Packers in mid-size warehouses lift cartons between pallets, benches and conveyors all day, and their backs suffer. They need a hand-guided lift-assist manipulator with a vacuum head. It takes a carton by its top, carries the weight and leaves the steering to the operator.

One person must be able to roll it from station to station. Nothing may be anchored to floor or ceiling. Weights change from one carton to the next, and nobody should have to adjust anything. A failure of air or power must not drop the load, and release must work only once the load is set down.

It works indoors in card dust, two shifts a day, at about 100 lifts an hour. Stations offer shop air at 0.6 to 0.7 MPa and 24 V DC at up to 2 A.

The maker is a general machine builder with machining, sheet-metal, welding and assembly shops. It buys castings, mouldings, extrusions, coatings, grinding, rubber, pneumatics and electronics from regional suppliers.

| Item | Target or limit |
|---|---|
| Rated load | 23 kg |
| Proof load | 29 kg, without tipping |
| Usual carton | 10 kg, 355 × 310 × 190 mm |
| Height of carton tops | 350 to 1,250 mm |
| Reach from the centre of swing, carton top at 700 mm | at least 1.45 m |
| Working sector | at least 100° |
| Vertical speed | 0.4 m/s |
| Hand force at rated load | at most 50 N |
| Grip on the usual carton | at least 4 times its weight |
| Grip after air failure | at least 5 s |
| Stability margin at 23 kg | at least 1.3 |
| Swung into its end stops | 23 kg at 1 m/s, no damage |
| Floor area in use | within 2.0 × 1.8 m |
| Mass | at most 125 kg |
| Volume | 120 a year |
| Build cost | at most €9,000 |

# The design

**What carries the weight**

I start at the hand. It may feel 50 N, while the load changes by 23 kg, or 226 N, each time a carton is picked up or set down. A spring balances only one weight, so it is out. An electric lift would have to raise 23 kg and a head of about 7.4 kg at 0.4 m/s: 298 N × 0.4 m/s = 119 W, and the socket gives 48 W. That leaves air. A cylinder cancels the weight, a regulator sets its pressure from a load cell in the head, and the operator moves every axis.

Carton tops lie between 350 and 1,250 mm, so I need 900 mm of lift. One parallelogram swinging from -13° to +56° would need a link of 900 / 1.054 = 854 mm. On the crank I have in mind, a 100 mm cylinder at 0.5 MPa then holds only about 39.5 kg at the link's end. Payload and head take 30.4 of that, which leaves 9 kg for a forearm and half the link. A 125 mm bore would carry more, but in a wider link. I choose two parallelograms of 540 mm, stacked on swivels. They lift 569 and 519 mm, and they fold, so the operator can work close in as well as far out. They also share piston rod, crosshead, connecting rods and parallel bars, which helps the cost at 120 machines a year.

Each cylinder is itself the upper member of its parallelogram: tube and caps in the middle, two 8 mm cheeks at each end. Two flat S355 bars are the lower member and keep the forks upright. The rod pushes a crosshead, and two connecting rods of 140 mm join that to the bars' pin, 84 mm below and 16 mm ahead of the main pivot. With that offset the lower cylinder needs 5.7 to 6.4 N for each newton at the link's end, so one pressure balances the whole stroke within about 6 per cent.

The upper cylinder needs at least 298 N × 6.4 = 1.9 kN before the link's own weight. A 63 mm bore gives 1.56 kN at 0.5 MPa and fails; 80 mm gives 2.51 kN. The lower one also lifts the whole upper arm and gets 100 mm, 3.93 kN. I estimate 0.47 and 0.45 MPa at rated load.

The connecting rods lean up to 17°, which pushes the crosshead sideways with 3.93 kN × 0.31 = 1.2 kN. On the rod bush that would be friction in the hand. Instead two 24 mm ball bearings roll in slots of the root cheeks. Each presses with 610 N over 6 mm, about 560 MPa of contact pressure, some 400,000 lifts a year, so those cheeks are 450 HB wear plate.

The pivots matter as much. With plain bushes at a friction of 0.15, a 20 mm pin under 4 kN drags with 6 N m, or 11 N at the hand, and each link has two such pins at its root. All pivot pins therefore run in needle bearings.

**Swivels and twist**

At full reach the payload alone tilts the base with 23 × 9.81 × 1.62 = 365 N m; with the arm I estimate 700. Two bearings 50 mm apart would carry that, but they add their spacing at base and elbow alike. The lowest grip would rise from 307 to about 407 mm and miss the 350. A single crossed-roller ring keeps the base housing 50 mm high. At 700 N m and a mean diameter of 85 mm it sees about 16.5 kN, to be checked against the supplier's static rating. Smaller rings are drawn for elbow and head, and need the same check; the elbow's is tilted by about 320 N m. Each has an O-ring against card dust and a hollow spindle for the lines.

With the elbow turned aside, the upper arm twists the lower link with up to about 320 N m. Four M10 tie bolts at 45 N m clamp the tube with about 90 kN. At a friction of 0.15 and a radius of 52 mm the joint holds some 700 N m. The lower tip cheeks are S355; the upper ones see far less twist and are aluminium.

**Staying upright without an anchor**

A bare dolly 480 mm wide would need ballast. Even if the base is kept within 60° of straight ahead, the elbow can bring the payload 1.53 m to the side, where it alone tips the dolly with 23 × 9.81 × (1.53 - 0.24) = 291 N m. A centred weight would have to be 124 kg just to match that, about as much as the whole machine may weigh. So the feet go outward: three outriggers ahead, a cross beam with extensions to 1,800 mm, and one outrigger behind, which also carries the air reservoir. All are sawn square tube with welded-in threaded bushes, so bolts and feet don't crush the walls. Two posts hold the base within 60° of straight ahead. Stability depends on them, so they are fixed for good with high-strength thread locker. Two more like them stand in the deck; for rolling they go into park holes and lock the base.

**The end of a swing**

The payload at 1 m/s brings 11.5 J, and with the arm I estimate 24 J at worst. A hard stop that yields 1 mm would see 24 kN on average. Base and elbow therefore stop through a swing ring, whose tail stands between two cellular polyurethane buffers in a yoke. The buffer is specified for 30 J at 28 mm and 2.6 kN. The head, turned directly by the handlebar, stops on two short polyurethane strips, which suit only a slower turn of about 60° a second.

**Grip, and what happens when air or power goes**

A 50 mm cup at -40 kPa holds 78 N. Six would give 471 N, or 4.8 times the usual carton's weight, but only with the carton centred. Gripped 46 mm off centre, one row carries 84 per cent of the weight and the margin would fall to 2.8. At 23 kg it would be 1.2, short of the trade's 2. The cups are therefore 65 mm and hold 133 N each. A row of three holds 398 N, or 4.8 and 2.1 times its share; a row of two would give the usual carton only 3.2, so there are six cups. Each has its own ejector and switch, so one leak doesn't empty the others. The vacuum valve is open without power. Block valves on both cylinders shut without power and trap the air. If the air fails, a 5 l reservoir falling from 0.6 to 0.3 MPa gives 15 l of free air, and six ejectors use 2.5 l/s: 6 s.

The frame of cups hangs from a 50 kg load cell, with a stop above and a catch below in case the cell is overloaded or breaks.

**Making it**

At this volume I avoid tools that only one shape can repay. A €20,000 mould for the hood, spread over three years, adds €56 to each before any plastic. Covers, hood and boxes are folded aluminium sheet. Forks and caps are milled from 6061 blocks, each fork's needle seats bored in line. Cheeks and plates are laser-cut, with the fitted holes finished on the mill. Bearings, valves, regulators, ejectors, castors and feet are bought.

Six lines, 4 to 8 mm thick, run inside: up the base spindle, close under the main pins, over a rail above the crosshead and through notches in the caps. Passing so near the pivots, they shift by only about 25 mm, which they slide in the notches or take from a bow in the fork. Two end at the lower block valve.

The dolly is built first, then the base swivel and the lower link, closed from both sides with cheeks and bars. The upper module is stacked on the elbow plate with four bolts. Lines and covers follow, then the head. The head box carries no wire and goes on when all is plugged in; only the handlebar follows it. For service, a bleed on each block valve lets the arm down without power.

**Check against the brief**

- Rated load: met by estimate, 0.47 MPa at most from a 0.6 MPa supply.
- Proof load: margin estimated at 1.3; to be tested.
- Carton tops: met, 307 to 1,395 mm.
- Reach: met, 1.60 m at 700 mm. It shrinks to 1.17 m at the very top.
- Sector: met, 120°.
- Speed: 75 mm/s at the rod gives 0.42 m/s or more from one link; to be tested.
- Hand force: missed. It is about 35 N of imbalance plus 14 N of air flow at full speed, before friction, which will take it past 50 N. Each link needs an angle sensor by which the control trims its pressure; the sensor's place, its lead through the arm and the trim have to be worked out, and then tested.
- Grip: met by calculation, 8.1 times with the usual carton centred under the cups and 4.8 times with it 46 mm off centre. At 23 kg it is 3.5 centred and 2.1 as far off. The 2.1 is close to the trade's 2, and must be tested with 23 kg gripped off centre.
- Air failure: 6 s of grip by calculation from a reservoir at 0.6 MPa, but only 5 s from 0.55 MPa; to be tested. After that the cups let go, so the load is safe only if it is set down in time. Nothing sees to that yet, so the need that a failure of air must not drop the load is missed. When the air unit's pressure switch trips, the control must let it down by itself: 1,088 mm at 0.4 m/s takes 2.7 s. Over bare floor the usual carton would still hang 117 mm up, so the cups must hang that much lower and cover 190 to 1,278 mm; room over the folded arm, the control box and the reservoir has to be found. The model that follows has none of the changes that I still call for, and all of them hold up its release. Those on the head add weight at the arm's end, so cylinder pressure and stability must be worked out again with them.
- Power failure: the load stays held by design, since the vacuum valve stays open and both block valves shut; how fast the trapped air leaks away is to be tested.
- Stability: 1.5 estimated at 23 kg; to be tested.
- End stops: at base and elbow 24 J against 30 J; to be tested with the bought buffer. Missed at the head: 23 kg at 1 m/s brings 11.5 J, and its strips take an estimated 2.6 J. The head needs a swing ring and buffers like the elbow's; room has to be found.
- Floor area: met, 1.80 × 1.54 m.
- Mass: estimated at 95 to 110 kg; to be weighed.
- Rolling by one person: to be tested. Eight feet must be screwed up first, and with its extensions on the dolly is 1.80 m wide, without them 1.13 m. The buyer has still to say how wide the aisles and doors are.
- Electrical supply: 19 W estimated, of 48 W.
- Automatic balance, safe release, and wear over the two-shift duty: to be tested.
- Card dust: not shown. The pivots' needle bearings have no seals and the ejectors no filters; protection for both has to be worked out.
- Cost: not costed; parts and hours must be added up against the €9,000 before release. Shared link pieces and folded covers serve it.

Some weak spots remain. Trapped air is springy, so a load that tears off while the valves are shut lets the head rise; each link needs a brake that grips with them and frees by hand, and its force and place have to be worked out. Below 0.47 MPa a full load sinks by itself, which the let-down must slow. The handlebar stands 1.75 m high at the top of the lift and 0.66 m at the bottom, where the operator has to stoop; upright grips 300 mm tall must bring the hands to 0.96 m. They need the buttons at both ends, since their tops rise to 2.05 m, and a plug outside the closed head box. Posts and yokes remain places where a finger can be caught, and need sheet covers; how these clear the turning arm and still let the park posts in has to be worked out.

design.py (build123d, millimetres) builds the pieces and their assembly, and ends with product, the parts list, where each made piece names the folder of its shop programs. Its other words: bodies: what moves as one, the first standing still; joins: how the copies of a body hold; joints: a tree, each at 0 in the pose drawn; stops: copies that meet at the end of a range; loops: pins that close a linkage; couples: gears, screws, belts and cables; cables: drawn only; order: each copy with the way it comes from, and how far; show: about six seconds of the product at work; bends: pressed aside as the other moves; yearly: how many are made in a year; spec: the ratings, loads, sizes and flows of such a product; drives: what moves each axis; tools: tool points with their payload; tolerances: datums, sizes and fits that matter, by piece. Part 1 of 4:

FILE: design.py
"""Hand-guided pneumatic lift-assist arm: two parallelogram modules and a vacuum head on a dolly."""

from collections import defaultdict, namedtuple
from math import acos, asin, atan2, cos, degrees, hypot, pi, radians, sin, sqrt, tan
from types import SimpleNamespace as Sizes

from build123d import *


# ---------------------------------------------------------------- pose
BASE_YAW, LOWER_ANGLE, ELBOW_YAW, UPPER_ANGLE, HEAD_YAW = -33, 41, -105, -4.5, 21

# ---------------------------------------------------------------- common
PITCH = {3: 0.5, 4: 0.7, 5: 0.8, 6: 1, 8: 1.25, 10: 1.5, 12: 1.75}
CLEAR = {3: 3.4, 4: 4.5, 5: 5.5, 6: 6.6, 8: 9, 10: 11, 12: 13.5}
CAP_HEAD = {3: 5.5, 4: 7, 5: 8.5, 6: 10, 8: 13, 10: 16, 12: 18}
KEY = {3: 2.5, 4: 3, 5: 4, 6: 5, 8: 6, 10: 8, 12: 10}
SPANNER = {6: 10, 8: 13, 10: 16, 12: 18, 16: 24}
SUNK = 2.24  # ISO 10642 head over thread
G14, G14_PITCH, G18, G18_PITCH = 13.157, 1.337, 9.728, 0.907  # ISO 228 G1/4 and G1/8
LEAD = 0.5  # lead-in chamfer
SLIP = 0.04  # slip fit, taken off the shaft
CUP_FIT, DOWEL_FIT = 0.05, 0.03  # seats of needle cups and of pressed dowels are so much under size
DOWEL_PLACE = 0.02  # position of the cheeks' dowel holes, as the diameter of its zone
SHEET, FOLD = 1.5, 1.5  # covers: thickness, inside radius
CLINCH_HOLE = 5.4  # self-clinching nut M4
CLOCK_D, CLOCK_IN, CLOCK_LONG = 5, 8, 24  # clocking dowels: pressed so deep, and as far out; the long one passes the tool disc too
CORD, SEAL_WIDTH, SEAL_DEPTH = 3, 4, 2.5  # O-ring; its groove, the depth from the face that it seals on

# ---------------------------------------------------------------- dolly
DECK_W, DECK_FRONT, DECK_BACK, DECK_T, DECK_TOP, DECK_R = 480, -455, 195, 15, 130, 15
DECK_UNDER = DECK_TOP - DECK_T
HOSE_HOLE = 50
TUBE, TUBE_WALL, TUBE_R, SLEEVE = 40, 2, 4, 45
LEG_LENGTH, LEG_BOLTS, LEG_FOOT = 510, (30, 130), 460
LEG_CENTRE, LEGS = -182, ((-90, 115), (-30, 105), (-150, 105))  # heading, and how far out the tube begins
BEAM_Y, BEAM_HALF, BEAM_BOLTS, BEAM_FOOT = 148, 565, (100, 203), 530
SLEEVE_FROM, SLEEVE_LENGTH, SLEEVE_FOOT = 270, 630, 850
REAR_LENGTH, REAR_FOOT = 525, 335  # the rear outrigger, welded to the cross beam
TANK_Y, TANK_D, TANK_LENGTH, TANK_AXIS, TANK_BOLTS = 630, 162, 330, 100, (60, 92)  # the reservoir lies across its end, clear of the control lid
SADDLE, SADDLE_T, SADDLE_BOLTS = (74, 104), 6, 35
BUSH_D, BUSH_RELIEF, FOOT_M = 20, 8, 12
FOOT_D, FOOT_PAD, FOOT_HEIGHT = 58, 9, 150
WHEEL_D, WHEEL_W, HUB_D, AXLE_D, TRAIL, CASTOR_T = 75, 26, 50, 8, 30, 3
FRONT_CASTOR, FRONT_BOLTS = (177, -389), (33, 33)
REAR_CASTOR, REAR_BOLTS = (178, 73), (21, 34.5)
SPARE_BOLTS, SIDE_BOLT = (95, (-357, -423)), (217, -255)  # spare fixing points in the deck, closed by their screws or by the park posts
FLANGE_W, FLANGE_T, FLANGE_CORNER, FLANGE_BOLTS = 210, 20, 12, 80
FLANGE_DOWELS = ((90, 0), (-90, 30))  # out of line, so that the flange fits one way only
FLANGE_DOWEL_HOLE = 10.3  # with play: the dowels only turn the flange the right way, and its bolts hold it

# ---------------------------------------------------------------- swivels
# d, D, B: crossed-roller ring. below, lip: housing under and over it. nut: DIN 981 KM locknut (pitch, face, outside, thickness).
# pin: the stop pin (diameter, length, how far it reaches into its groove). The elbow's swing takes in both stretched and folded.
BASE = Sizes(name="Base", d=70, D=100, B=13, outside=150, below=17, lip=20, bore=38, pilot=46, flange=116, flange_t=22,
             nut=(2, 83, 92, 12), stop_r=51, stop_at=180, pin=(10, 16, 7), swing=340, middle=-90, bolt=8, circle=130, clock=0, ring="RB7013", km="KM14")
ELBOW = Sizes(name="Elbow", d=50, D=80, B=13, outside=120, below=16, lip=16, bore=30, pilot=38, flange=116, flange_t=15,
              nut=(1.5, 61, 70, 11), stop_r=48, stop_at=90, pin=(10, 20, 5), swing=300, middle=-90, bolt=10, circle=100, clock=45, ring="RB5013", km="KM10")
WRIST = Sizes(name="Head", d=40, D=65, B=10, outside=90, below=13, lip=15, bore=26, pilot=34, flange=76, flange_t=12,
              nut=(1.5, 50, 58, 9), stop_r=31, stop_at=90, pin=(8, 18, 5), swing=200, middle=0, bolt=6, circle=78, clock=45, ring="RB4010", km="KM8")
for swivel in (BASE, ELBOW, WRIST):
    swivel.height = swivel.below + swivel.B + swivel.lip
    swivel.neck = swivel.d + 8
    swivel.top = swivel.height + 1 + swivel.flange_t
    swivel.seal_z = swivel.height - swivel.lip / 2
SPIGOT, PILOT, STOP_PLAY = 3, 4, 1
SPINDLE_HOLLOW = (52, 52)  # the base spindle is bored out from below: diameter, depth
NIP = 0.3  # a housing stands so far off its plate, so that its bolts clamp the bearing's outer ring whatever that ring's width
SPINDLE_DOWEL = (0, -30)
GREASE_ANGLES, GREASE_Z = (-30, -150, 30, 150), BASE.below + BASE.B / 2
# Two posts on the base housing keep the arm over the outriggers, so far to each side of the front; the swing ring's tail meets them.
# They stay in. Two more stand in the deck; before the dolly is rolled these go into the park holes and hold the base straight ahead, and the folded upper link is let down on its rest.
SECTOR, SECTOR_R, SECTOR_M, SECTOR_SLEEVE = 60, 66.5, 10, (16, 12)
# Base and elbow stop on a swing ring, which turns on a greased journal; its tail stands between two buffers in a yoke, and they take the blow.
# The base's ring and yoke go round with the turret, and the ring carries the stop pin. The elbow's stay with the housing, and the ring has the pin's groove.
BASE.journal, BASE.buffer_r, ELBOW.journal, ELBOW.buffer_r = 86, 95, 76, 82
RING_T, RING_PLAY, RING_FLOAT, TAIL_W, TAIL_ROOT_R, TAIL_NECK, TAIL_END = 8, 0.2, 0.4, 20, 4, 19, 16
SWING_BUFFER = Sizes(d=35, long=50, nose=3, stud=(8, 10), preload=1, stroke=28)
BUFFER_BLOCK, BLOCK_LIP, BLOCK_SCREWS = (34, 22, 20), 4, 9.5
YOKE_INSIDE = BUFFER_BLOCK[1] / 2 + SWING_BUFFER.long - SWING_BUFFER.preload
YOKE_FACE, YOKE_T, YOKE_R = 34, 8, 10.5
BASE_YOKE = Sizes(back=9, high=22, gusset=(17, 23.5), screws=33, seat=5, dowels=21, screw_z=9)  # its screws stand clear of the park holes
ELBOW_YOKE = Sizes(root_r=5.5, screws=40, dowels=20)
# The head stops on two curved strips of polyurethane, 95 Shore A. Each is glued by its round end only, and has room to swell in the stop groove.
HEAD_BUFFER = Sizes(wide=7, sweep=50)
FORK_BOLTS, DISC_CIRCLE = (36, 11), 60

# ---------------------------------------------------------------- lift modules
# Link frame: origin on the root pivot, x along the link. half: half the caps' width; ties: ISO 15552 tie-bolt square.
# Each cheek's tongue has two dowels (diameter, length, half pitch), which carry its moment, and screws between them.
# roof_end, floor_ends: cover and channel end so far from the pivots, which keeps 25 mm for a finger between them and the forks.
# Under the rated 23 kg the lower cylinder needs 0.45 MPa and the upper one 0.47 MPa.
LOWER = Sizes(name="Lower", swivel=BASE, bore=100, half=57, ties=89, tie=10, spigot=8, notch=(36, 7), top=27, skirt=-71, floor=-119, corner=10,
              pivot=156, root=0, tip=110, crown=48, boss=24, needle=20, top_bolt=10, top_bolts=(-25, 55),
              tongue=74, dowel=(12, 24, 27), tongue_screws=(-10, 10), roof_end=72, floor_ends=(102, 62), angle=LOWER_ANGLE, low=-13, high=56)
UPPER = Sizes(name="Upper", swivel=ELBOW, bore=80, half=47, ties=72, tie=8, spigot=12, notch=(31, -3), top=11, skirt=-100, floor=-100, corner=3.5,
              pivot=123, root=45, tip=15, crown=48, boss=18, needle=12, top_bolt=6, top_bolts=(-28, 58),
              tongue=58, dowel=(10, 20, 19), tongue_screws=(0,), roof_end=64, floor_ends=(72, 82), angle=UPPER_ANGLE, low=-10, high=52)
LINK, CRANK, DROP, CON_ROD = 540, (16, -84), 44, 140  # between pivots; lower pin from upper; cylinder axis under the pivots
PLATE, WASHER, PLAY = 8, 1, 0.1
FORK_ROOT_R, FORK_BASE, FORK_FOOT, FORK_EYE = 6.5, 15, 46, 19
FORK_BRIDGE, FORK_ENDS = 18, (-35, 65)
CHEEK_BELLY, POCKET, POCKET_R, POCKET_PLAY, CHEEK_EYE, CHEEK_THROAT_R = (58, -72), 28, 6.5, 0.3, 18, 16
for module in (LOWER, UPPER):
    module.cheek = module.half - PLATE  # inner face of the cheeks
    module.shoulder = (FORK_ENDS[1], module.crown - FORK_BRIDGE - 4)
    module.fork = module.cheek - WASHER - PLAY  # outer face of the forks
    module.bar = module.half + 1  # inner face of the parallel bars
    module.channel = module.bar + PLATE + 1  # inner face of the channel
    module.cover = module.channel + SHEET + 0.5  # inner face of the cover
PIN_D, NEEDLE_D, SPACER_D = 20, 26, 30
MAIN_END, BAR_END, END_WASHER = (14, 7), (12, 4), (8.4, 21, 4)  # the pins' spigots in cheek and bar; DIN 7349 washer
ROD_CAP_X, CAP_T, TUBE_LENGTH, TUBE_T, CAP_BOSS, CAP_FOOT, TIE_LENGTH = 250, 36, 136, 5, 11, 26, 190
HEAD_CAP_X = ROD_CAP_X + TUBE_LENGTH
TUBE_KEY = 4  # from the bore to the dowel that clocks each cap to the tube
ROD_D, ROD_LENGTH, ROD_M, ROD_PITCH, ROD_NOSE, ROD_TAIL, ROD_BUSH = 25, 142, 16, 1.5, 19, 35, (32, 30)
ROD_BUSH_FIT, ROD_PLAY = 0.04, 0.06  # the ISO 2795 bush is over size (r7) for an H7 seat; once it is pressed in, a mandrel sizes its bore
PISTON_T, PISTON_GAP, SEAL_GROOVE, BAND_GROOVE = 24, 0.6, (14, 21, 5), (3, 11, 1.5)  # grooves: from, to, depth
ROD_SEAL_RECESS, ROD_SEAL_LEAD = (19.3, 2.6), (20, 1)  # in the piston, and its lead-in: diameter, depth
PAD, PAD_SINK, NUT_ROOM, VENT_R = (54, 72, 3), 1.5, (34, 13), 22
CROSS_FRONT, CROSS_BACK, CROSS_H, CROSS_W = -15, 40, 30, 29
ROLLER_SEAT, CLIP_GROOVE, CLIP_LAND = 12.01, (11.5, 1.1), 1.2  # m5; DIN 471 for a 12 mm shaft
WRIST_D, ROLLER, SLOT_W, SLOT_X = 15, (12, 24, 6), 24.2, (75, 173)
SLOT_Z = -DROP - (SLOT_W - ROLLER[1] - SLIP) / 2  # the rollers always bear on the upper flank, so the play lies under them
CON_T, CON_W, BIG_END, SMALL_END, SMALL_NEEDLE = 10, 18, 17, 14.5, 21
CON_Y = CROSS_W / 2 + PLAY
FORK_GAP = 2 * (CON_Y + CON_T + WASHER + 2 * PLAY)
BAR_W = 24
BRIDGE_X, BRIDGE_W, BRIDGE_H = 468, 12, 12
COVER_SCREWS = (ROD_CAP_X - CAP_T / 2, HEAD_CAP_X + 9)
FLOOR_SCREWS, FLOOR_Y = (ROD_CAP_X - CAP_T / 2, HEAD_CAP_X + CAP_T / 2), 16
STAY, STAY_D, HOSE_RAIL = (348, -106), 10, (125, -18)
# With the elbow folded, the upper link comes down on a rubber pad across the lower link's root.
REST_X, REST_BAR, REST_HALF, REST_PAD = 45, (30, 20), 150, 15
GUARD_W, GUARD_L, GUARD_HOLES, GUARD_SET, GUARD_WRAP = 74, 80, (32, 30), 16, 125
ELBOW_T, ELBOW_HOLE, ELBOW_DOWEL_X, HOSE_GUARD_W, HOSE_GUARD_X, HOSE_GUARD_TAB = 20, 36, 5, 46, 140, 22
DISC_D, DISC_T = 160, 8
BLOCK_VALVE = Sizes(long=32, high=26, port=(22, 27), lead=(22, -27), bleed=20)

# ---------------------------------------------------------------- head: origin on its swivel, DISC_UNDER below the tool disc; x ahead
DISC_UNDER = 58
DISC_TOP = DISC_UNDER + DISC_T
HEAD_FLOOR, HEAD_T = DISC_TOP + WRIST.top, 10
BOX_BACK, BOX_FRONT, BOX_BOTTOM, BOX_ROOF, BOX_HALF, BOX_CORNER = -52, 130, 91, 224, 106, (26, 15)
POSTS, POST_LENGTH = ((96, 97), (-24, 195)), 40
RIB_Y = BOX_HALF - POST_LENGTH - HEAD_T
RIB_BACK, RIB_BOTTOM, RIB_WINDOW = -42, 88, (-8, 136, 112, 180)
RIB_FLOOR_SCREWS, RIB_FRONT_SCREWS, RIB_TOP_SCREWS = (-30, 40, 112), (125, 190), (66, 118)
DROP_X, DROP_T, DROP_HALF, DROP_Z, DROP_STEM = 138, 12, 105, (103, 205), 32
TOP_PLATE, TOP_T, ROOF_SCREWS = (52, 132, 85), 8, (105, 65)
BAR_X, BAR_Z, BAR_D, BAR_WALL, BAR_LENGTH, GRIP_LENGTH, GRIP_D = 97, 255, 20, 1.5, 420, 92, 27
CLAMP_W, CLAMP_HALF, CLAMP_GAP, CLAMP_TOP, CLAMP_FOOT, CLAMP_SCREWS, CLAMP_BOLTS = 20, 17, 1, 277, (-31, 25, 7), 15, (-24, 14)
HOOD_T, HOOD_HALF, HOOD_BOTTOM, HOOD_NOSE, HOOD_RIDGE = 1, 106, 15, (464, 21), (155, 212)
HOOD_TAB, HOOD_SCREWS = (22, 108, 166), (93, (120, 154))
HOOD_X = DROP_X + DROP_T
RAIL, RAIL_LENGTH, RAIL_X, RAIL_Z, SHORT_RAIL_Y = 20, 270, (454, 350), 2, 40
SLOT, SLOT_LIP, SLOT_ROOM, SLOT_DEPTH, RAIL_CORE = 6, 2, 11, 6, 4.2  # 20 x 20 profile, slot 6
MANIFOLD, MANIFOLD_BORE, MANIFOLD_EAR, MANIFOLD_STEP, FEED_Y = 16, 8, 3, 4, 40
CUP_X, CUP_PITCH, CUP_Z, CUP_D, BELLOWS_D, EJECTOR_SKEW = (434, 300), 80, -99, 69, 57, -20
STRIP_W, STRIP_T, STRIP_ENDS = 24, 6, (288, 464)
STRIP_TOP = RAIL_Z - RAIL / 2 - MANIFOLD_EAR
FRAME_PLATE, FRAME_T, FRAME_SCREWS = (264, 440, 52), 8, (378, 426)
CELL, CELL_HOLES, CELL_X = (130, 25, 22), (53, 7.5), 223  # single-point load cell
CELL_Z = RAIL_Z + RAIL / 2 + FRAME_T
SEAT, SEAT_SCREWS = (34, 56, 38), (20, (10, 28))
SEAT_Z = CELL_Z + CELL[2]
# The stop arm reaches over the load cell. The frame plate meets it after CELL_GAP when it is pushed up.
# It sinks under the load, so the sleeve's flange lies CATCH_DROP below it, free at every rated load; it hangs there in an overload or if the cell breaks.
ARM_ROOT, ARM_SCREWS, ARM_X, ARM_FOOT, CELL_GAP = (90, 150), (100, 140), 375, 15, 0.6
CATCH_HOLE, CATCH_D, CATCH_DROP, CATCH_FLANGE, LEAD_HOLE = 14, 12, 2.5, (20, 3), (-28, 150, 24)
VALVE_AT, JUNCTION_AT, JUNCTION, JUNCTION_SCREWS, JUNCTION_PITCH = (85, 0), (56, 196), (127, 30, 18), 52, 12
# The controls are on a panel of the head's frame and look out of the box's back, in reach from either side.
PANEL, PANEL_SCREWS, PANEL_Z, PANEL_WINDOW = (156, 208), (164, 200), 185, (-60, 163, 60, 207)
CONTROLS = (("Stop button", 22, 38), ("Push button", 16, 6), ("Run lamp", 16, -17), ("Release button", 16, -42))  # thread and place
CARTON, CARTON_AT, CARTON_YAW = (310, 355, 190), (413, 13), 0

# ---------------------------------------------------------------- control box behind the deck: origin at its front, left, lower corner
CASE_AT, CASE, CASE_LIP = (-235, DECK_BACK, 25), (210, 150, 165), 18
CASE_BOLTS, LID_SCREWS = (45, 110, 175), (9, (25, 140))
LID_NOTCH, KNOB_NOTCH, DRAIN_NOTCH = 38, 98, 138  # the air unit's knobs stand out of the top, and its bowls drain through the bottom
AIR_UNIT_AT, REGULATOR_X, UNIT_Z, EXIT_AT, EXIT_D = (80, 140), (75, 130), 40, (182, 32), 40
BOARD, BOARD_T, BOARD_AT, BOARD_HOLES, STANDOFF = (110, 90), 1.6, (88, 62), (50, 40), 8
JACK_AT, SWITCH_AT, UNION_AT = (24, 112), (24, 142), (88, 140)
# Sockets on the board: place and ways. J1 is a JST VH and the rest are JST XH, so that no plug fits another's socket.
SOCKETS = {"J1": (38, 37, 2), "J2": (-18, -37, 12), "J3": (23, 37, 4), "J4": (9, 37, 3),
           "J5": (-6, 37, 5), "J6": (-24, 37, 6), "J7": (-39, 37, 2)}

X, Y, Z = Vector(1, 0, 0), Vector(0, 1, 0), Vector(0, 0, 1)
SIDES = (1, -1)


# ================================================================ sketches and holes
Eye = namedtuple("Eye", "x y r")
Bore = namedtuple("Bore", "kind at along d depth through sink step pitch")


def polar(r, angle):
    return r * cos(radians(angle)), r * sin(radians(angle))


def tangent(a, b):
    """The straight that leaves eye a and meets eye b, going round anticlockwise."""
    turn = atan2(b.y - a.y, b.x - a.x) - acos((a.r - b.r) / hypot(b.x - a.x, b.y - a.y))
    return [Vector(e.x + e.r * cos(turn), e.y + e.r * sin(turn)) for e in (a, b)]


def outline(points, plane=Plane.XY):
    """A face through corners (x, y), rounded corners (x, y, radius) and eyes, listed anticlockwise."""
    eyes = [p if isinstance(p, Eye) else Eye(p[0], p[1], 0) for p in points]
    runs = [tangent(a, b) for a, b in zip(eyes, eyes[1:] + eyes[:1])]
    edges = []
    for eye, before, run in zip(eyes, runs[-1:] + runs, runs):
        if eye.r:
            edges.append(Edge.make_tangent_arc(before[1], before[1] - before[0], run[0]))
        edges.append(Edge.make_line(*run))
    face = Face(Wire(edges))
    for x, y, r in (p for p in points if len(p) == 3 and not isinstance(p, Eye)):
        face = face.fillet_2d(r, [face.vertices().sort_by_distance((x, y, 0))[0]])
    return plane * face


def oblong(x0, y0, x1, y1, r=0, plane=Plane.XY):
    return outline([(x, y, r) if r else (x, y) for x, y in ((x0, y0), (x1, y0), (x1, y1), (x0, y1))], plane)


def disc(x, y, d, plane=Plane.XY):
    return plane * Face(Wire.make_circle(d / 2, Plane(origin=(x, y, 0))))


def both_sides(half):
    """Corners of a symmetric outline from those of its right half, bottom to top."""
    return [*half, *((-p[0], *p[1:]) for p in reversed(half))]


def chamfered(profile):
    """The corners of a turned profile of (radius, z) and (radius, z, chamfer)."""
    out = []
    for before, p, after in zip(profile[-1:] + profile, profile, profile[1:] + profile[:1]):
        for q in (before, after) if len(p) == 3 else ():
            share = p[2] / hypot(q[0] - p[0], q[1] - p[1])
            out.append((p[0] + (q[0] - p[0]) * share, p[1] + (q[1] - p[1]) * share))
        out += [p] * (len(p) == 2)
    return out


def half_section(profile):
    return Face(Wire.make_polygon([(r, 0, z) for r, z in chamfered(profile)]))


def ring_profile(inside, outside, length, edge=0):
    return [(r, z, edge) if edge else (r, z) for r, z in ((inside / 2, 0), (outside / 2, 0), (outside / 2, length), (inside / 2, length))]


def folded(path, t, r, plane):
    """The section of a sheet that lies to the left of path, with bends of inside radius r."""
    points = [Vector(*p) for p in path]
    ways = [(b - a).normalized() for a, b in zip(points, points[1:])]
    near, far = [], []
    for p, a, b in zip(points, ways[:1] + ways, ways + ways[-1:]):
        q, turn = p + Z.cross(a + b) * (t / (1 + a.dot(b))), a.cross(b).Z
        near.append((p.X, p.Y, r + t * (turn > 0)) if abs(turn) > 1e-6 else (p.X, p.Y))
        far.append((q.X, q.Y, r + t * (turn < 0)) if abs(turn) > 1e-6 else (q.X, q.Y))
    return outline(near + far[::-1], plane)


def drilled(at, along, d, depth, through=True, sink=0, step=None):
    return Bore("drill", Vector(at), Vector(along), d, depth, through, sink, step, 0)


def clearance(at, along, m, depth, sunk=False, counterbore=0):
    """A hole for a screw of size m: plain, countersunk or counterbored so deep."""
    return drilled(at, along, CLEAR[m], depth, sink=SUNK * m * sunk, step=(CAP_HEAD[m] + 1.5, counterbore) if counterbore else None)


def tapped(at, along, m, depth, through=False, sink=0, pitch=0):
    return Bore("tap", Vector(at), Vector(along), m, depth, through, sink, None, pitch or PITCH[m])


def reamed(at, along, d, depth, through=True, sink=0):
    return Bore("ream", Vector(at), Vector(along), d, depth, through, sink or d + 2 * LEAD, None, 0)


def bored(at, along, d, depth):
    """A milled or bored seat with a flat floor."""
    return Bore("bore", Vector(at), Vector(along), d, depth, True, d + 2 * LEAD, None, 0)


def clock_seat(at, along, depth=CLOCK_IN):
    """A clocking dowel is pressed into it."""
    return reamed(at, along, CLOCK_D - DOWEL_FIT, depth, False)


def clock_hole(at, along, depth=0):
    """The dowel's free end goes into it; without a depth it is blind."""
    return drilled(at, along, CLOCK_D + PLAY, depth or CLOCK_IN + 1, bool(depth), CLOCK_D + 3 * LEAD)


def core(hole):
    """Diameter and full depth of the drill that opens a hole."""
    if hole.kind == "tap":
        return round((hole.d - hole.pitch) * 20) / 20, hole.depth + round(2.5 * hole.pitch + 0.4)
    return (round(hole.d) - 0.25, hole.depth + 0.5) if hole.kind == "ream" else (hole.d, hole.depth)


def make_holes(holes):
    """Cuts the holes into the piece that is being built."""
    cutters = []
    for h in holes:
        r, (d, depth) = h.d / 2, core(h)
        mouth = [(h.sink / 2, 0), (r, (h.sink - h.d) / 2)] if h.sink else [(r, 0)]
        if h.step:
            mouth = [(h.step[0] / 2, 0), (h.step[0] / 2, h.step[1]), (r, h.step[1])]
        pilot = [(d / 2, h.depth), (d / 2, depth)] * (h.kind != "drill")
        end = [(0, h.depth)] if h.through else [*pilot, (0, depth + d / 2 / tan(radians(59)))]
        cutter = Solid.revolve(half_section([(0, 0), *mouth, (r, h.depth), *end]), 360, Axis.Z)
        cutters.append(Plane(h.at, z_dir=h.along) * cutter)
    add(cutters, mode=Mode.SUBTRACT)


def plain_holes(points, d, depth, along=Z):
    return [drilled(p, along, d, depth) for p in points]


# ================================================================ dolly
def leg_point(leg, s):
    x, y = polar(leg[1] + s, leg[0])
    return x, LEG_CENTRE + y


def castor_bolts(centre, spread):
    return [(side * centre[0] + i * spread[0], centre[1] + j * spread[1]) for side in SIDES for i in SIDES for j in SIDES]


CASE_BOLT_Z = DECK_UNDER + DECK_T / 2
DECK_LEG_HOLES = [clearance((*p, DECK_T), -Z, FOOT_M, DECK_T) for p in
                  [leg_point(leg, s) for leg in LEGS for s in LEG_BOLTS] + [(side * x, BEAM_Y) for side in SIDES for x in BEAM_BOLTS]]
DECK_CASTOR_HOLES = [tapped((*p, DECK_T), -Z, 8, DECK_T, True) for p in castor_bolts(FRONT_CASTOR, FRONT_BOLTS) + castor_bolts(REAR_CASTOR, REAR_BOLTS)]
DECK_SPARE_HOLES = [tapped((side * SPARE_BOLTS[0], y, DECK_T), -Z, 10, DECK_T, True) for side in SIDES for y in SPARE_BOLTS[1]]
DECK_SIDE_HOLES = [tapped((side * SIDE_BOLT[0], SIDE_BOLT[1], DECK_T), -Z, 6, DECK_T, True) for side in SIDES]
DECK_DOWEL_HOLES = [reamed((*p, DECK_T), -Z, 10 - DOWEL_FIT, DECK_T) for p in FLANGE_DOWELS]
DECK_HOLES = [*DECK_LEG_HOLES, *DECK_CASTOR_HOLES, *DECK_SPARE_HOLES, *DECK_SIDE_HOLES, *DECK_DOWEL_HOLES,
              *(tapped((i * FLANGE_BOLTS, j * FLANGE_BOLTS, DECK_T), -Z, 12, DECK_T, True) for i in SIDES for j in SIDES),
              *(tapped((CASE_AT[0] + x, DECK_BACK, DECK_T / 2), -Y, 6, 13) for x in CASE_BOLTS)]


def deck_outline():
    return oblong(-DECK_W / 2, DECK_FRONT, DECK_W / 2, DECK_BACK, DECK_R) - disc(0, 0, HOSE_HOLE)


def tube_holes(size, places, d):
    return [drilled((x, 0, size / 2), -Z, d, size) for x in places]


LEG_BUSHES = (*LEG_BOLTS, LEG_FOOT)
BEAM_BUSHES = tuple(BEAM_HALF + side * x for side in SIDES for x in (*BEAM_BOLTS, BEAM_FOOT))
REAR_Y = BEAM_Y + TUBE / 2
REAR_BUSHES = (*(TANK_Y - REAR_Y + side * SADDLE_BOLTS for side in SIDES), REAR_FOOT)
REAR_OUTRIGGER = (TUBE, REAR_LENGTH, tube_holes(TUBE, REAR_BUSHES, BUSH_D))
OUTRIGGER = (TUBE, LEG_LENGTH, tube_holes(TUBE, LEG_BUSHES, BUSH_D))
CROSS_BEAM = (TUBE, 2 * BEAM_HALF, tube_holes(TUBE, BEAM_BUSHES, BUSH_D))
EXTENSION = (SLEEVE, SLEEVE_LENGTH, tube_holes(SLEEVE, [SLEEVE_FOOT - SLEEVE_FROM], BUSH_D) + tube_holes(SLEEVE, [BEAM_FOOT - SLEEVE_FROM], CLEAR[FOOT_M]))


def make_square_tube(size, length, holes):
    with BuildPart() as tube:
        with BuildSketch(Plane.YZ):
            RectangleRounded(size, size, TUBE_R)
            RectangleRounded(size - 2 * TUBE_WALL, size - 2 * TUBE_WALL, TUBE_R - TUBE_WALL, mode=Mode.SUBTRACT)
        extrude(amount=length)
        make_holes(holes)
    return tube.part


def bush_profile(length):
    """Weld-in nut and crush sleeve in one; its thread keeps clear of the seams."""
    r, mouth = BUSH_D / 2 - PLAY, CLEAR[FOOT_M] / 2
    return [(mouth, 0), (r, 0, LEAD), (r, length, LEAD), (mouth, length), (mouth, length - BUSH_RELIEF), (FOOT_M / 2, length - BUSH_RELIEF),
            (FOOT_M / 2, BUSH_RELIEF), (mouth, BUSH_RELIEF)]


def make_turned(profile):
    """A piece that is all lathe work, about z."""
    with BuildPart() as piece:
        revolve(half_section(profile), Axis.Z)
    return piece.part


TANK_FEET = [(i * TANK_BOLTS[0], j * TANK_BOLTS[1]) for i in SIDES for j in SIDES]
SADDLE_LEG_HOLES = [clearance((0, side * SADDLE_BOLTS, SADDLE_T), -Z, FOOT_M, SADDLE_T) for side in SIDES]
SADDLE_HOLES = [*SADDLE_LEG_HOLES, *(tapped((*p, SADDLE_T), -Z, 6, SADDLE_T, True) for p in TANK_FEET)]


def saddle_outline():
    return oblong(-SADDLE[0], -SADDLE[1], *SADDLE, 10)


def bolt_circle(s):
    return [polar(s.circle / 2, s.clock + 90 * k) for k in range(4)]


def housing_dowel(s):
    """Between two of the bolts, so that the housing fits one way only."""
    return polar(s.circle / 2, s.clock + 45)


FLANGE_SCREW_HOLES = [clearance((i * FLANGE_BOLTS, j * FLANGE_BOLTS, FLANGE_T), -Z, 12, FLANGE_T, counterbore=10) for i in SIDES for j in SIDES]
FLANGE_HOLES = [bored((0, 0, FLANGE_T), -Z, BASE.D, SPIGOT), *FLANGE_SCREW_HOLES, *(tapped((*p, FLANGE_T), -Z, BASE.bolt, FLANGE_T, True) for p in bolt_circle(BASE)),
                clock_hole((*housing_dowel(BASE), FLANGE_T), -Z), *(drilled((*p, 0), Z, FLANGE_DOWEL_HOLE, 11, False, FLANGE_DOWEL_HOLE + 2 * LEAD) for p in FLANGE_DOWELS)]


def flange_outline():
    a, b = FLANGE_W / 2, FLANGE_W / 2 - FLANGE_CORNER
    return outline(both_sides([(b, -a), (a, -b), (a, b), (b, a)])) - disc(0, 0, HOSE_HOLE)


# ================================================================ swivels: z = 0 is the face of the plate that the housing is bolted to
def housing_profile(s):
    seat, relief, lip = s.below + s.B, (s.d + s.D) / 4 + 1.5, s.neck / 2 + 0.5
    top = [(s.outside / 2, s.height, 1)]
    if s is ELBOW:
        journal, ledge = (s.journal - RING_PLAY) / 2, s.height - RING_T
        top = [(s.outside / 2, ledge, 1), (journal, ledge), (journal, s.height, LEAD)]
    return [(s.D / 2, NIP, LEAD), (s.outside / 2, NIP, 1), *top, (lip, s.height, 1),
            (lip, seat + 1), (relief, seat + 1), (relief, seat), (s.D / 2, seat)]


def stop_arc(s):
    """Start and sweep of the groove's centre line. At the head each end holds a buffer for the stop pin."""
    ends = -degrees(STOP_PLAY / s.stop_r) if s is not WRIST else 2 * (HEAD_BUFFER.sweep + degrees(asin(s.pin[0] / 2 / s.stop_r)))
    return s.stop_at + s.middle - (s.swing + ends) / 2, s.swing + ends


def buffer_size(s):
    return s.pin[0] + STOP_PLAY - 2 * PLAY, s.pin[2] + STOP_PLAY


def buffer_outline(s):
    """About the swivel's axis: the round end lies on x, and the pin meets the square one."""
    with BuildSketch() as strip:
        with BuildLine():
            CenterArc((0, 0), s.stop_r, 0, HEAD_BUFFER.sweep)
        trace(line_width=HEAD_BUFFER.wide)
        with Locations((s.stop_r, 0)):
            Circle(buffer_size(s)[0] / 2)
    return strip.face()


def stop_groove(s):
    start, sweep = stop_arc(s)
    with BuildSketch() as groove:
        SlotArc(Edge.make_circle(s.stop_r, start_angle=start, end_angle=start + sweep), s.pin[0] + STOP_PLAY)
    return groove.face()


GREASE_PORTS = [tapped((*polar(BASE.outside / 2, a), GREASE_Z), (*polar(-1, a), 0), 6, 11) for a in GREASE_ANGLES]
SECTOR_LEAD = degrees(asin((SECTOR_SLEEVE[0] + TAIL_NECK) / 2 / SECTOR_R))
SECTOR_HOLES, PARK_HOLES = ([tapped((*polar(SECTOR_R, BASE.middle + 180 + side * (swing + SECTOR_LEAD)), BASE.height), -Z, SECTOR_M, 20.5) for side in SIDES] for swing in (SECTOR, 0))
SECTOR_PROFILE = ring_profile(SECTOR_M + 0.2, *SECTOR_SLEEVE, 0.3)


def housing_holes(s):
    dowel = [clock_seat((*housing_dowel(s), NIP), Z)]
    if s is not BASE:
        return [tapped((*p, NIP), Z, s.bolt, 2 * s.bolt) for p in bolt_circle(s)] + dowel
    ways = [drilled(h.at, h.along, 3, (s.outside - s.D) / 2 + 1) for h in GREASE_PORTS]
    return [clearance((*p, s.height), -Z, s.bolt, s.height, counterbore=8) for p in bolt_circle(s)] + SECTOR_HOLES + PARK_HOLES + GREASE_PORTS + ways + dowel


def make_housing(s):
    with BuildPart() as housing:
        revolve(half_section(housing_profile(s)), Axis.Z)
        if s is not ELBOW:
            extrude(Plane.XY.offset(s.height) * stop_groove(s), s.pin[2] + STOP_PLAY, dir=-Z, mode=Mode.SUBTRACT)
        make_holes(housing_holes(s))
    return housing.part


def spindle_thread(s):
    """The locknut's thread, from its free end to its relief."""
    return s.below - s.nut[3] - 2, s.below - 1


def spindle_profile(s):
    (start, end), r, neck, seat = spindle_thread(s), s.d / 2, s.neck / 2, s.below + s.B
    root, groove, under = r - s.nut[0] * 0.75, neck + 0.5 - SEAL_DEPTH, s.height + 1
    mouth, shoulder = [(s.bore / 2, start, 1)], [(neck, under), (s.flange / 2, under, LEAD)]
    if s is BASE:
        (wide, deep), journal, low = SPINDLE_HOLLOW, (s.journal - RING_PLAY) / 2, under + RING_FLOAT
        mouth = [(s.bore / 2, start + deep + (wide - s.bore) / 2), (wide / 2, start + deep), (wide / 2, start, 1)]
        shoulder = [(neck, low), (journal, low, LEAD), (journal, low + RING_T), (s.flange / 2, low + RING_T, LEAD)]
    return [*mouth, (r, start, 1.5), (r, end), (root, end), (root, end + 4), (r, end + 4), (r, seat), (neck, seat, LEAD),
            (neck, s.seal_z - SEAL_WIDTH / 2), (groove, s.seal_z - SEAL_WIDTH / 2), (groove, s.seal_z + SEAL_WIDTH / 2), (neck, s.seal_z + SEAL_WIDTH / 2),
            *shoulder, (s.flange / 2, s.top, 1), ((s.pilot - SLIP) / 2, s.top),
            ((s.pilot - SLIP) / 2, s.top + PILOT, LEAD), (s.bore / 2, s.top + PILOT, 1)]


def spindle_bolts(s):
    if s is WRIST:
        return [polar(DISC_CIRCLE / 2, 45 + 90 * k) for k in range(4)]
    return [(i * FORK_BOLTS[0], j * FORK_BOLTS[1]) for i in SIDES for j in SIDES]


def spindle_holes(s):
    through = s is not BASE
    return [*(tapped((*p, s.top), -Z, 6 if s is WRIST else 10, s.flange_t if through else 12.5, through) for p in spindle_bolts(s)),
            *[reamed((*polar(s.stop_r, s.stop_at), s.top), -Z, s.pin[0] - DOWEL_FIT, s.flange_t)] * (s is not BASE), clock_seat((*SPINDLE_DOWEL, s.top), -Z)]


def make_spindle(s):
    with BuildPart() as spindle:
        revolve(half_section(spindle_profile(s)), Axis.Z)
        make_holes(spindle_holes(s))
    return spindle.part


def spigot_ring_profile(s):
    """Centres the housing on the plate under it, and passes the bolts' whole force to the bearing's outer ring."""
    return ring_profile(s.nut[2] + 2, s.D - 1.5 * PLAY, s.below + SPIGOT, LEAD)


# ================================================================ swing stops: a ring lies on z = 0 with its tail toward -x; a yoke's origin is between its buffers
def tail_holes(s):
    return [clearance((k * BLOCK_SCREWS - s.buffer_r, 0, 0), Z, 5, RING_T, sunk=True) for k in SIDES]


def swing_ring_holes(s):
    pin = reamed((*polar(s.stop_r, s.stop_at), RING_T), -Z, s.pin[0] - DOWEL_FIT, RING_T)
    return [bored((0, 0, RING_T), -Z, s.journal, RING_T), *[pin] * (s is BASE), *tail_holes(s)]


def swing_ring_outline(s):
    """The base's tail has a hollow seat in each flank for the sector posts."""
    with BuildSketch() as ring:
        Circle(s.flange / 2)
        Rectangle(s.buffer_r - BUFFER_BLOCK[0] / 2 - LEAD, TAIL_W, align=(Align.MAX, Align.CENTER))
        fillet([v for v in ring.vertices() if -s.flange / 2 < v.X < 0], TAIL_ROOT_R)
        Rectangle(s.buffer_r + BUFFER_BLOCK[0] / 2, TAIL_END, align=(Align.MAX, Align.CENTER))
        if s is BASE:
            x, y = polar(SECTOR_R, 180 - SECTOR_LEAD)
            with Locations(*((x, side * (y + STOP_PLAY / 2)) for side in SIDES)):
                Circle((SECTOR_SLEEVE[0] + STOP_PLAY) / 2, mode=Mode.SUBTRACT)
    return ring.face()


def make_swing_ring(s):
    with BuildPart() as ring:
        extrude(swing_ring_outline(s), RING_T, dir=Z)
        if s is ELBOW:
            extrude(stop_groove(s), s.pin[2] + STOP_PLAY, dir=Z, mode=Mode.SUBTRACT)
        make_holes(swing_ring_holes(s))
    return ring.part


def slide_washer_outline():
    """It carries the base's swing ring on the housing, and the stop pin takes it round."""
    return disc(0, 0, BASE.flange) - disc(0, 0, BASE.neck + 6 * PLAY) - disc(*polar(BASE.stop_r, BASE.stop_at), BASE.pin[0] + 6 * PLAY)


BLOCK_HOLES = [tapped((0, BUFFER_BLOCK[1] / 2, BUFFER_BLOCK[2] / 2), -Y, SWING_BUFFER.stud[0], BUFFER_BLOCK[1], True),
               *(tapped((k * BLOCK_SCREWS, 0, 0), Z, 5, 10) for k in SIDES)]


def block_slot():
    return oblong(-BUFFER_BLOCK[0], -TAIL_END / 2 - RING_PLAY, BUFFER_BLOCK[0], TAIL_END / 2 + RING_PLAY)


def make_buffer_block():
    """It sits astride the tail's end; a buffer is screwed into each side."""
    with BuildPart() as block:
        with BuildSketch(Plane.XY.offset(-BLOCK_LIP)):
            Rectangle(*BUFFER_BLOCK[:2])
        extrude(amount=BLOCK_LIP + BUFFER_BLOCK[2])
        extrude(block_slot(), BLOCK_LIP, dir=-Z, mode=Mode.SUBTRACT)
        make_holes(BLOCK_HOLES)
    return block.part


BASE.buffer_z = BASE.height + WASHER + RING_T + BUFFER_BLOCK[2] / 2
ELBOW.buffer_z = ELBOW.height - RING_T - BUFFER_BLOCK[2] / 2
YOKE_HEEL, YOKE_SILL = BASE.buffer_r - FORK_FOOT, BASE.top - BASE.buffer_z  # the back and the underside of the lower fork's foot
YOKE_WALL, YOKE_UNDER = YOKE_HEEL - BASE_YOKE.back, YOKE_SILL + STOP_PLAY
BASE_YOKE_SCREW_HOLES = [clearance((YOKE_WALL - BASE_YOKE.seat, side * BASE_YOKE.screws, YOKE_SILL + BASE_YOKE.screw_z), X, 8,
                                   BASE_YOKE.back + BASE_YOKE.seat, counterbore=BASE_YOKE.seat) for side in SIDES]
BASE_YOKE_DOWEL_HOLES = [clock_hole((YOKE_HEEL, side * BASE_YOKE.dowels, YOKE_SILL + BASE_YOKE.screw_z), -X, BASE_YOKE.back) for side in SIDES]
FORK_YOKE_DOWELS = [clock_seat((-FORK_FOOT, side * BASE_YOKE.dowels, BASE_YOKE.screw_z - LOWER.pivot), X) for side in SIDES]
FORK_YOKE_HOLES = [*FORK_YOKE_DOWELS, *(tapped((-FORK_FOOT, side * BASE_YOKE.screws, BASE_YOKE.screw_z - LOWER.pivot), X, 8, 18) for side in SIDES)]
ELBOW_YOKE_SCREW_HOLES = [clearance((0, side * ELBOW_YOKE.screws, YOKE_T - ELBOW.buffer_z), -Z, 8, YOKE_T, sunk=True) for side in SIDES]
ELBOW_YOKE_HOLES = [*ELBOW_YOKE_SCREW_HOLES, *(clock_hole((0, side * ELBOW_YOKE.dowels, -ELBOW.buffer_z), Z, YOKE_T) for side in SIDES)]
PLATE_YOKE_DOWELS = [clock_seat((-ELBOW.buffer_r, side * ELBOW_YOKE.dowels, ELBOW_T), -Z) for side in SIDES]
PLATE_YOKE_HOLES = [*PLATE_YOKE_DOWELS, *(tapped((-ELBOW.buffer_r, side * ELBOW_YOKE.screws, ELBOW_T), -Z, 8, ELBOW_T, True) for side in SIDES)]


def base_yoke_outline():
    end, outside, (along, across) = -YOKE_FACE / 2, YOKE_INSIDE + YOKE_T, BASE_YOKE.gusset
    half = [(YOKE_HEEL, outside, YOKE_R), (end, outside, 3), (end, YOKE_INSIDE, 2), (YOKE_WALL - along, YOKE_INSIDE, YOKE_R), (YOKE_WALL, YOKE_INSIDE - across, YOKE_R)]
    return outline([*half, *((x, -y, r) for x, y, r in reversed(half))])


def base_yoke_relief():
    """Here the yoke passes over the sector posts."""
    return oblong(YOKE_FACE / 2, -2 * YOKE_INSIDE, 2 * YOKE_HEEL, 2 * YOKE_INSIDE, plane=Plane.XY.offset(YOKE_UNDER))


def make_base_yoke():
    with BuildPart() as yoke:
        extrude(Plane.XY.offset(-YOKE_FACE / 2) * base_yoke_outline(), YOKE_FACE / 2 + YOKE_UNDER + BASE_YOKE.high, dir=Z)
        extrude(base_yoke_relief(), YOKE_FACE, dir=-Z, mode=Mode.SUBTRACT)
        make_holes(BASE_YOKE_SCREW_HOLES + BASE_YOKE_DOWEL_HOLES)
    return yoke.part


def elbow_yoke_outline():
    floor, top, outside = -ELBOW.buffer_z, YOKE_FACE / 2, YOKE_INSIDE + YOKE_T
    return outline(both_sides([(outside, floor, 3), (outside, top, 3), (YOKE_INSIDE, top, 2), (YOKE_INSIDE, floor + YOKE_T, ELBOW_YOKE.root_r)]), Plane.YZ)


def make_elbow_yoke():
    with BuildPart() as yoke:
        extrude(elbow_yoke_outline(), YOKE_FACE / 2, both=True)
        make_holes(ELBOW_YOKE_HOLES)
    return yoke.part


# ================================================================ forks: origin on the main pivot, x outward, z up
def side_plane(y):
    """Sketch x and y are the piece's x and z."""
    return Plane((0, y, 0), x_dir=X, z_dir=-Y)


def pivot_seats(m):
    return [bored((x, m.fork, z), -Y, NEEDLE_D - CUP_FIT, 2 * m.fork) for x, z in ((0, 0), CRANK)]


def guard_frame(a, b, start):
    """A plane on the edge that runs from eye a to eye b: z out of the fork, y along the edge, its origin so far along."""
    p, q = (Vector(v.X, 0, v.Y) for v in tangent(a, b))
    along = (q - p).normalized()
    return Plane(p + along * start, x_dir=-Y, z_dir=Y.cross(along))


def guard_screws(plane, rows=SIDES):
    return [tapped(plane.from_local_coords((i * GUARD_HOLES[0], j * GUARD_HOLES[1], 0)), -plane.z_dir, 4, 9) for i in SIDES for j in rows]


def fork_back(m):
    """Boss and heel of an inner fork, and how far from the boss the middle of its guard's screws lies."""
    boss, heel = Eye(0, 0, m.boss), Eye(-m.root - FORK_FOOT, FORK_BASE - m.pivot, 0)
    p, q = tangent(boss, heel)
    return boss, heel, (q - p).length - GUARD_L / 2 - GUARD_SET


def inner_guard(m):
    return guard_frame(*fork_back(m))


def inner_fork_outline(m):
    low, high, back, front = -m.pivot, FORK_BASE - m.pivot, -m.root - FORK_FOOT, FORK_FOOT - m.root
    return outline([(back, low), (front, low), Eye(*CRANK, FORK_EYE) if m.root else (front, high), Eye(0, 0, m.boss), (back, high)])


def inner_fork_bolts(m):
    return [clearance((x - m.root, y, -m.pivot), Z, 10, FORK_BASE) for x, y in spindle_bolts(m.swivel)]


def inner_fork_holes(m):
    return [*pivot_seats(m), *inner_fork_bolts(m), bored((-m.root, 0, -m.pivot), Z, m.swivel.pilot, FORK_BASE + 2),
            clock_hole((SPINDLE_DOWEL[0] - m.root, SPINDLE_DOWEL[1], -m.pivot), Z), *guard_screws(inner_guard(m)), *FORK_YOKE_HOLES * (m is LOWER)]


def far_leads(m):
    """Lead-ins of the needle seats on the fork's other side."""
    return [bored((x, -m.fork, z), Y, NEEDLE_D - CUP_FIT, 1) for x, z in ((0, 0), CRANK)]


def fork_gap(floor, way):
    """The room between the arms, seen along x, from its floor up (way 1) or down."""
    return end_plane(-100) * oblong(-FORK_GAP / 2, min(floor, floor + way * 250), FORK_GAP / 2, max(floor, floor + way * 250), FORK_ROOT_R)


def make_inner_fork(m):
    with BuildPart() as fork:
        extrude(side_plane(m.fork) * inner_fork_outline(m), 2 * m.fork, dir=-Y)
        extrude(fork_gap(FORK_BASE - m.pivot, 1), 200, dir=X, mode=Mode.SUBTRACT)
        make_holes(inner_fork_holes(m))
        make_holes(far_leads(m))
    return fork.part


def outer_guard(m):
    """The upper fork takes a flat guard, the lower one the foot of the hose guard."""
    return guard_frame(Eye(*CRANK, FORK_EYE), Eye(*m.shoulder, 0), 58 if m is UPPER else 16)


def outer_fork_outline(m):
    return outline([Eye(*CRANK, FORK_EYE), m.shoulder, (FORK_ENDS[1], m.crown), (FORK_ENDS[0], m.crown), (FORK_ENDS[0], m.shoulder[1])])


def fork_top_bolts(m):
    return [(x, side * (m.fork + FORK_GAP / 2) / 2) for x in m.top_bolts for side in SIDES]

ELBOW_DOWELS = [clock_seat((ELBOW_DOWEL_X, y, LOWER.crown), -Z) for _, y in fork_top_bolts(LOWER)[:2]]
DISC_DOWEL = (SPINDLE_DOWEL[0], -SPINDLE_DOWEL[1])  # the head's spindle stands upside down


def outer_fork_holes(m):
    more = [drilled((m.tip + 4, 0, m.crown), -Z, 25, FORK_BRIDGE), clock_hole((m.tip + DISC_DOWEL[0], DISC_DOWEL[1], m.crown), -Z)] if m is UPPER else ELBOW_DOWELS
    return [*pivot_seats(m), *(tapped((*p, m.crown), -Z, m.top_bolt, 2 * m.top_bolt + 1) for p in fork_top_bolts(m)), *more,
            *guard_screws(outer_guard(m), SIDES if m is UPPER else [0])]


def make_outer_fork(m):
    with BuildPart() as fork:
        extrude(side_plane(m.fork) * outer_fork_outline(m), 2 * m.fork, dir=-Y)
        extrude(fork_gap(m.crown - FORK_BRIDGE, -1), 200, dir=X, mode=Mode.SUBTRACT)
        make_holes(outer_fork_holes(m))
        make_holes(far_leads(m))
    return fork.part


def pin_holes(half, spigot):
    """The countersink keeps a bar's screw from seating in the pin."""
    return [tapped((0, 0, side * (half + spigot[1])), -Z * side, 8, 19.5, sink=11.2) for side in SIDES]


def pin_profile(half, spigot):
    """A pivot pin with shoulders 2 x half apart."""
    end, r = half + spigot[1], (spigot[0] - SLIP / 2) / 2
    return [(0, -end), (r, -end), (r, -half, LEAD), (PIN_D / 2, -half, LEAD), (PIN_D / 2, half, LEAD), (r, half, LEAD), (r, end), (0, end)]


def make_pin(half, spigot):
    with BuildPart() as pin:
        revolve(half_section(pin_profile(half, spigot)), Axis.Z)
        make_holes(pin_holes(half, spigot))
    return pin.part


SIDE_SPACER = ring_profile(PIN_D + 0.2, SPACER_D, LOWER.bar - LOWER.fork - PLAY, 0.3)
CENTRE_SPACER = ring_profile(PIN_D + 0.2, SPACER_D, CROSS_W, 0.3)
FORK_SPACER = ring_profile(PIN_D + 0.2, NEEDLE_D + 1, FORK_GAP - 2 * PLAY, 0.3)  # between a fork's arms, it keeps the needle cups from creeping inward


def wrist_spacer_profile(m):
    """Keeps a connecting rod's small end against the crosshead."""
    return ring_profile(WRIST_D + 0.2, SPACER_D, m.cheek - CON_Y - CON_T - 4 * PLAY, 0.3)


# ================================================================ cylinder: a cap has its tube seat at x = 0 and its spigot toward +x
def end_plane(x):
    """Sketch x and y are the piece's y and z."""
    return Plane.YZ.offset(x)


def cap_outline(m):
    top, bottom, (wide, low) = m.top - SHEET + DROP, m.floor + SHEET + DROP, m.notch
    return outline(both_sides([(CAP_FOOT, bottom), (CAP_FOOT, -m.half, 5.5), (m.half, -m.half, 4), (m.half, m.half, 4),
                               (wide + 0.5, m.half), (wide - 3, low + DROP, 5.5), (CAP_BOSS, low + DROP, 5.5), (CAP_BOSS, top)]))


def tie_points(m):
    return [(i * m.ties / 2, j * m.ties / 2) for i in SIDES for j in SIDES]


def spigot_profile(m):
    r, groove, middle = m.bore / 2 - SLIP, m.bore / 2 - SEAL_DEPTH, m.spigot / 2
    return [(0, 0), (r, 0), (r, middle - SEAL_WIDTH / 2), (groove, middle - SEAL_WIDTH / 2), (groove, middle + SEAL_WIDTH / 2), (r, middle + SEAL_WIDTH / 2),
            (r, m.spigot, LEAD), (PAD[1] / 2, m.spigot), (PAD[1] / 2, m.spigot - PAD_SINK), (PAD[0] / 2, m.spigot - PAD_SINK), (PAD[0] / 2, m.spigot), (0, m.spigot)]


def cheek_pocket(m):
    """In a cap's side, open toward its outer face."""
    x, h = POCKET - CAP_T, m.tongue / 2 + POCKET_PLAY
    return outline([(-CAP_T - 10, -h), (x, -h, POCKET_R), (x, h, POCKET_R), (-CAP_T - 10, h)])


def cap_side_holes(m, side):
    x, y = POCKET / 2 - CAP_T, side * m.cheek
    d, length, pitch = m.dowel
    return [*(tapped((x, y, z), -Y * side, 8, 14) for z in m.tongue_screws),
            *(reamed((x, y, k * pitch), -Y * side, d + SLIP / 2, length - PLATE + 1, False) for k in SIDES)]


def cap_cover_holes(m, rod_end):
    top_x = COVER_SCREWS[0] - ROD_CAP_X if rod_end else HEAD_CAP_X - COVER_SCREWS[1]
    return [tapped((top_x, 0, m.top - SHEET + DROP), -Z, 4, 8), *(tapped((-CAP_T / 2, side * FLOOR_Y, m.floor + SHEET + DROP), Z, 4, 8) for side in SIDES)]


def cap_dowel(m):
    return clock_seat((0, 0, -m.bore / 2 - TUBE_KEY), -X)


def cap_axial_holes(m, rod_end):
    length = CAP_T + m.spigot
    if rod_end:
        return [*(clearance((0, *p), -X, m.tie, CAP_T) for p in tie_points(m)), bored((m.spigot, 0, 0), -X, *ROD_BUSH),
                bored((-CAP_T, 0, 0), X, ROD_D + 2, length - ROD_BUSH[1] + 1), drilled((m.spigot, 0, -VENT_R), -X, 8, length - 9),
                tapped((-CAP_T, 0, -VENT_R), X, G18, 8, pitch=G18_PITCH), cap_dowel(m)]
    return [*(tapped((0, *p), -X, m.tie, 21) for p in tie_points(m)), bored((m.spigot, 0, 0), -X, *NUT_ROOM),
            drilled((m.spigot, 0, 0), -X, 8, length), tapped((-CAP_T, 0, 0), X, G14, 13, pitch=G14_PITCH), cap_dowel(m)]


def make_cap(m, rod_end):
    with BuildPart() as cap:
        extrude(end_plane(0) * cap_outline(m), CAP_T, dir=-X)
        revolve(Plane.YZ * half_section(spigot_profile(m)), Axis.X)
        for side in SIDES:
            extrude(side_plane(side * m.cheek) * cheek_pocket(m), PLATE, dir=Y * side, mode=Mode.SUBTRACT)
            make_holes(cap_side_holes(m, side))
        make_holes(cap_axial_holes(m, rod_end))
        make_holes(cap_cover_holes(m, rod_end))
    return cap.part


def tube_profile(m):
    r = m.bore / 2
    return [(r, 0, 1), (r + TUBE_T, 0, LEAD), (r + TUBE_T, TUBE_LENGTH, LEAD), (r, TUBE_LENGTH, 1)]


def tube_keyways(m):
    """One in each end, in line, seen from outside; they take the caps' dowels."""
    floor = Plane((m.bore / 2 + TUBE_KEY - (CLOCK_D + PLAY) / 2, 0, 0), x_dir=Z, z_dir=X)
    ends = ((-CLOCK_IN, CLOCK_IN), (TUBE_LENGTH - CLOCK_IN, TUBE_LENGTH + CLOCK_IN))
    return [outline([Eye(z, 0, (CLOCK_D + PLAY) / 2) for z in end], floor) for end in ends]


def make_tube(m):
    with BuildPart() as tube:
        revolve(half_section(tube_profile(m)), Axis.Z)
        for keyway in tube_keyways(m):
            extrude(keyway, TUBE_T, dir=X, mode=Mode.SUBTRACT)
    return tube.part


def piston_profile(m):
    """From the rod's shoulder: wear band, then seal; a recess in the bore takes the rod's O-ring, over a lead-in."""
    r, recess, floor = (m.bore - PISTON_GAP) / 2, ROD_SEAL_RECESS[0] / 2, ROD_SEAL_RECESS[1]
    grooves = [p for a, b, deep in (BAND_GROOVE, SEAL_GROOVE) for p in ((r, a), (m.bore / 2 - deep, a), (m.bore / 2 - deep, b), (r, b))]
    return [(ROD_SEAL_LEAD[0] / 2, 0), (r, 0, LEAD), *grooves, (r, PISTON_T, LEAD), (ROD_M / 2, PISTON_T, LEAD),
            (ROD_M / 2, floor), (recess, floor), (recess, ROD_SEAL_LEAD[1])]


ROD_THREADS = ((-ROD_NOSE, -4), (ROD_LENGTH + PISTON_T - 1, ROD_LENGTH + ROD_TAIL))


def rod_profile():
    (a, b), (c, d), r, root, seat = *ROD_THREADS, ROD_M / 2, ROD_M / 2 - 1.2, (ROD_M - SLIP) / 2
    return [(0, a), (r, a, 1.2), (r, b), (root, b), (root, 0), (ROD_D / 2, 0, 1), (ROD_D / 2, ROD_LENGTH, LEAD), (seat, ROD_LENGTH),
            (seat, c - 4), (root, c - 4), (root, c), (r, c), (r, d, 1.2), (0, d)]


CROSSHEAD_HOLES = [reamed((0, CROSS_W / 2, 0), -Y, WRIST_D + SLIP / 2, CROSS_W), tapped((CROSS_BACK, 0, 0), -X, ROD_M, 22, sink=ROD_M + 1, pitch=ROD_PITCH),
                   tapped((0, 0, CROSS_H / 2), -Z, 6, CROSS_H / 2 - 4, True)]


def crosshead_outline():
    return outline([(CROSS_FRONT, -CROSS_H / 2, 9), (CROSS_BACK, -CROSS_H / 2), (CROSS_BACK, CROSS_H / 2), (CROSS_FRONT, CROSS_H / 2, 9)])


def make_crosshead():
    with BuildPart() as crosshead:
        extrude(side_plane(CROSS_W / 2) * crosshead_outline(), CROSS_W, dir=-Y)
        make_holes(CROSSHEAD_HOLES)
    return crosshead.part


def wrist_pin_profile(m):
    """Each end carries a roller between a shoulder and a circlip."""
    seat, root, a = ROLLER_SEAT / 2, CLIP_GROOVE[0] / 2, m.cheek + ROLLER[2]
    b = a + CLIP_GROOVE[1]
    half = [(WRIST_D / 2, m.cheek, 0.3), (seat, m.cheek), (seat, a), (root, a), (root, b), (seat, b), (seat, b + CLIP_LAND, LEAD), (0, b + CLIP_LAND)]
    return [*((r, -z, *edge) for r, z, *edge in half[::-1]), *half]


CON_ROD_HOLES = [bored((0, 0, CON_T), -Z, NEEDLE_D - CUP_FIT, CON_T), bored((CON_ROD, 0, CON_T), -Z, SMALL_NEEDLE - CUP_FIT, CON_T)]


def con_rod_outline():
    with BuildSketch() as rod:
        Circle(BIG_END)
        with Locations((CON_ROD, 0)):
            Circle(SMALL_END)
        Rectangle(CON_ROD, CON_W, align=(Align.MIN, Align.CENTER))
        fillet([v for v in rod.vertices() if abs(abs(v.Y) - CON_W / 2) < 0.01], 20)
    return rod.face()


def make_plate(face, t, holes):
    """A flat piece on z = 0."""
    with BuildPart() as plate:
        extrude(face, t, dir=Z)
        make_holes(holes)
    return plate.part


# ================================================================ cheeks and bars: sketch x and y are the link's x and z
ROOT_DOWEL, TIP_DOWEL = ROD_CAP_X - CAP_T + POCKET / 2, HEAD_CAP_X + CAP_T - POCKET / 2 - LINK
BRIDGE_Z = UPPER.top - SHEET - BRIDGE_H / 2


def root_cheek_outline(m):
    end, low, high = ROOT_DOWEL + POCKET / 2 - POCKET_PLAY, -m.tongue / 2 - DROP, m.tongue / 2 - DROP
    ear, top = REST_BAR[0] / 2, m.top - SHEET
    back = [(REST_X + 2 * ear, 1, 6), (REST_X + ear, top, 3), (REST_X - ear, top, 3)] if m is LOWER else [(20, 5, 6)]
    return outline([Eye(0, 0, CHEEK_EYE), (*CHEEK_BELLY, 30), (190, low), (end, low, POCKET_R + 0.5), (end, high, POCKET_R + 0.5), (190, high), *back])


REST_EAR_HOLES = [tapped((REST_X, LOWER.top - SHEET, PLATE / 2), -Y, 4, 11)]


def roller_slot():
    return outline([Eye(SLOT_X[0], SLOT_Z, SLOT_W / 2), Eye(SLOT_X[1], SLOT_Z, SLOT_W / 2)])
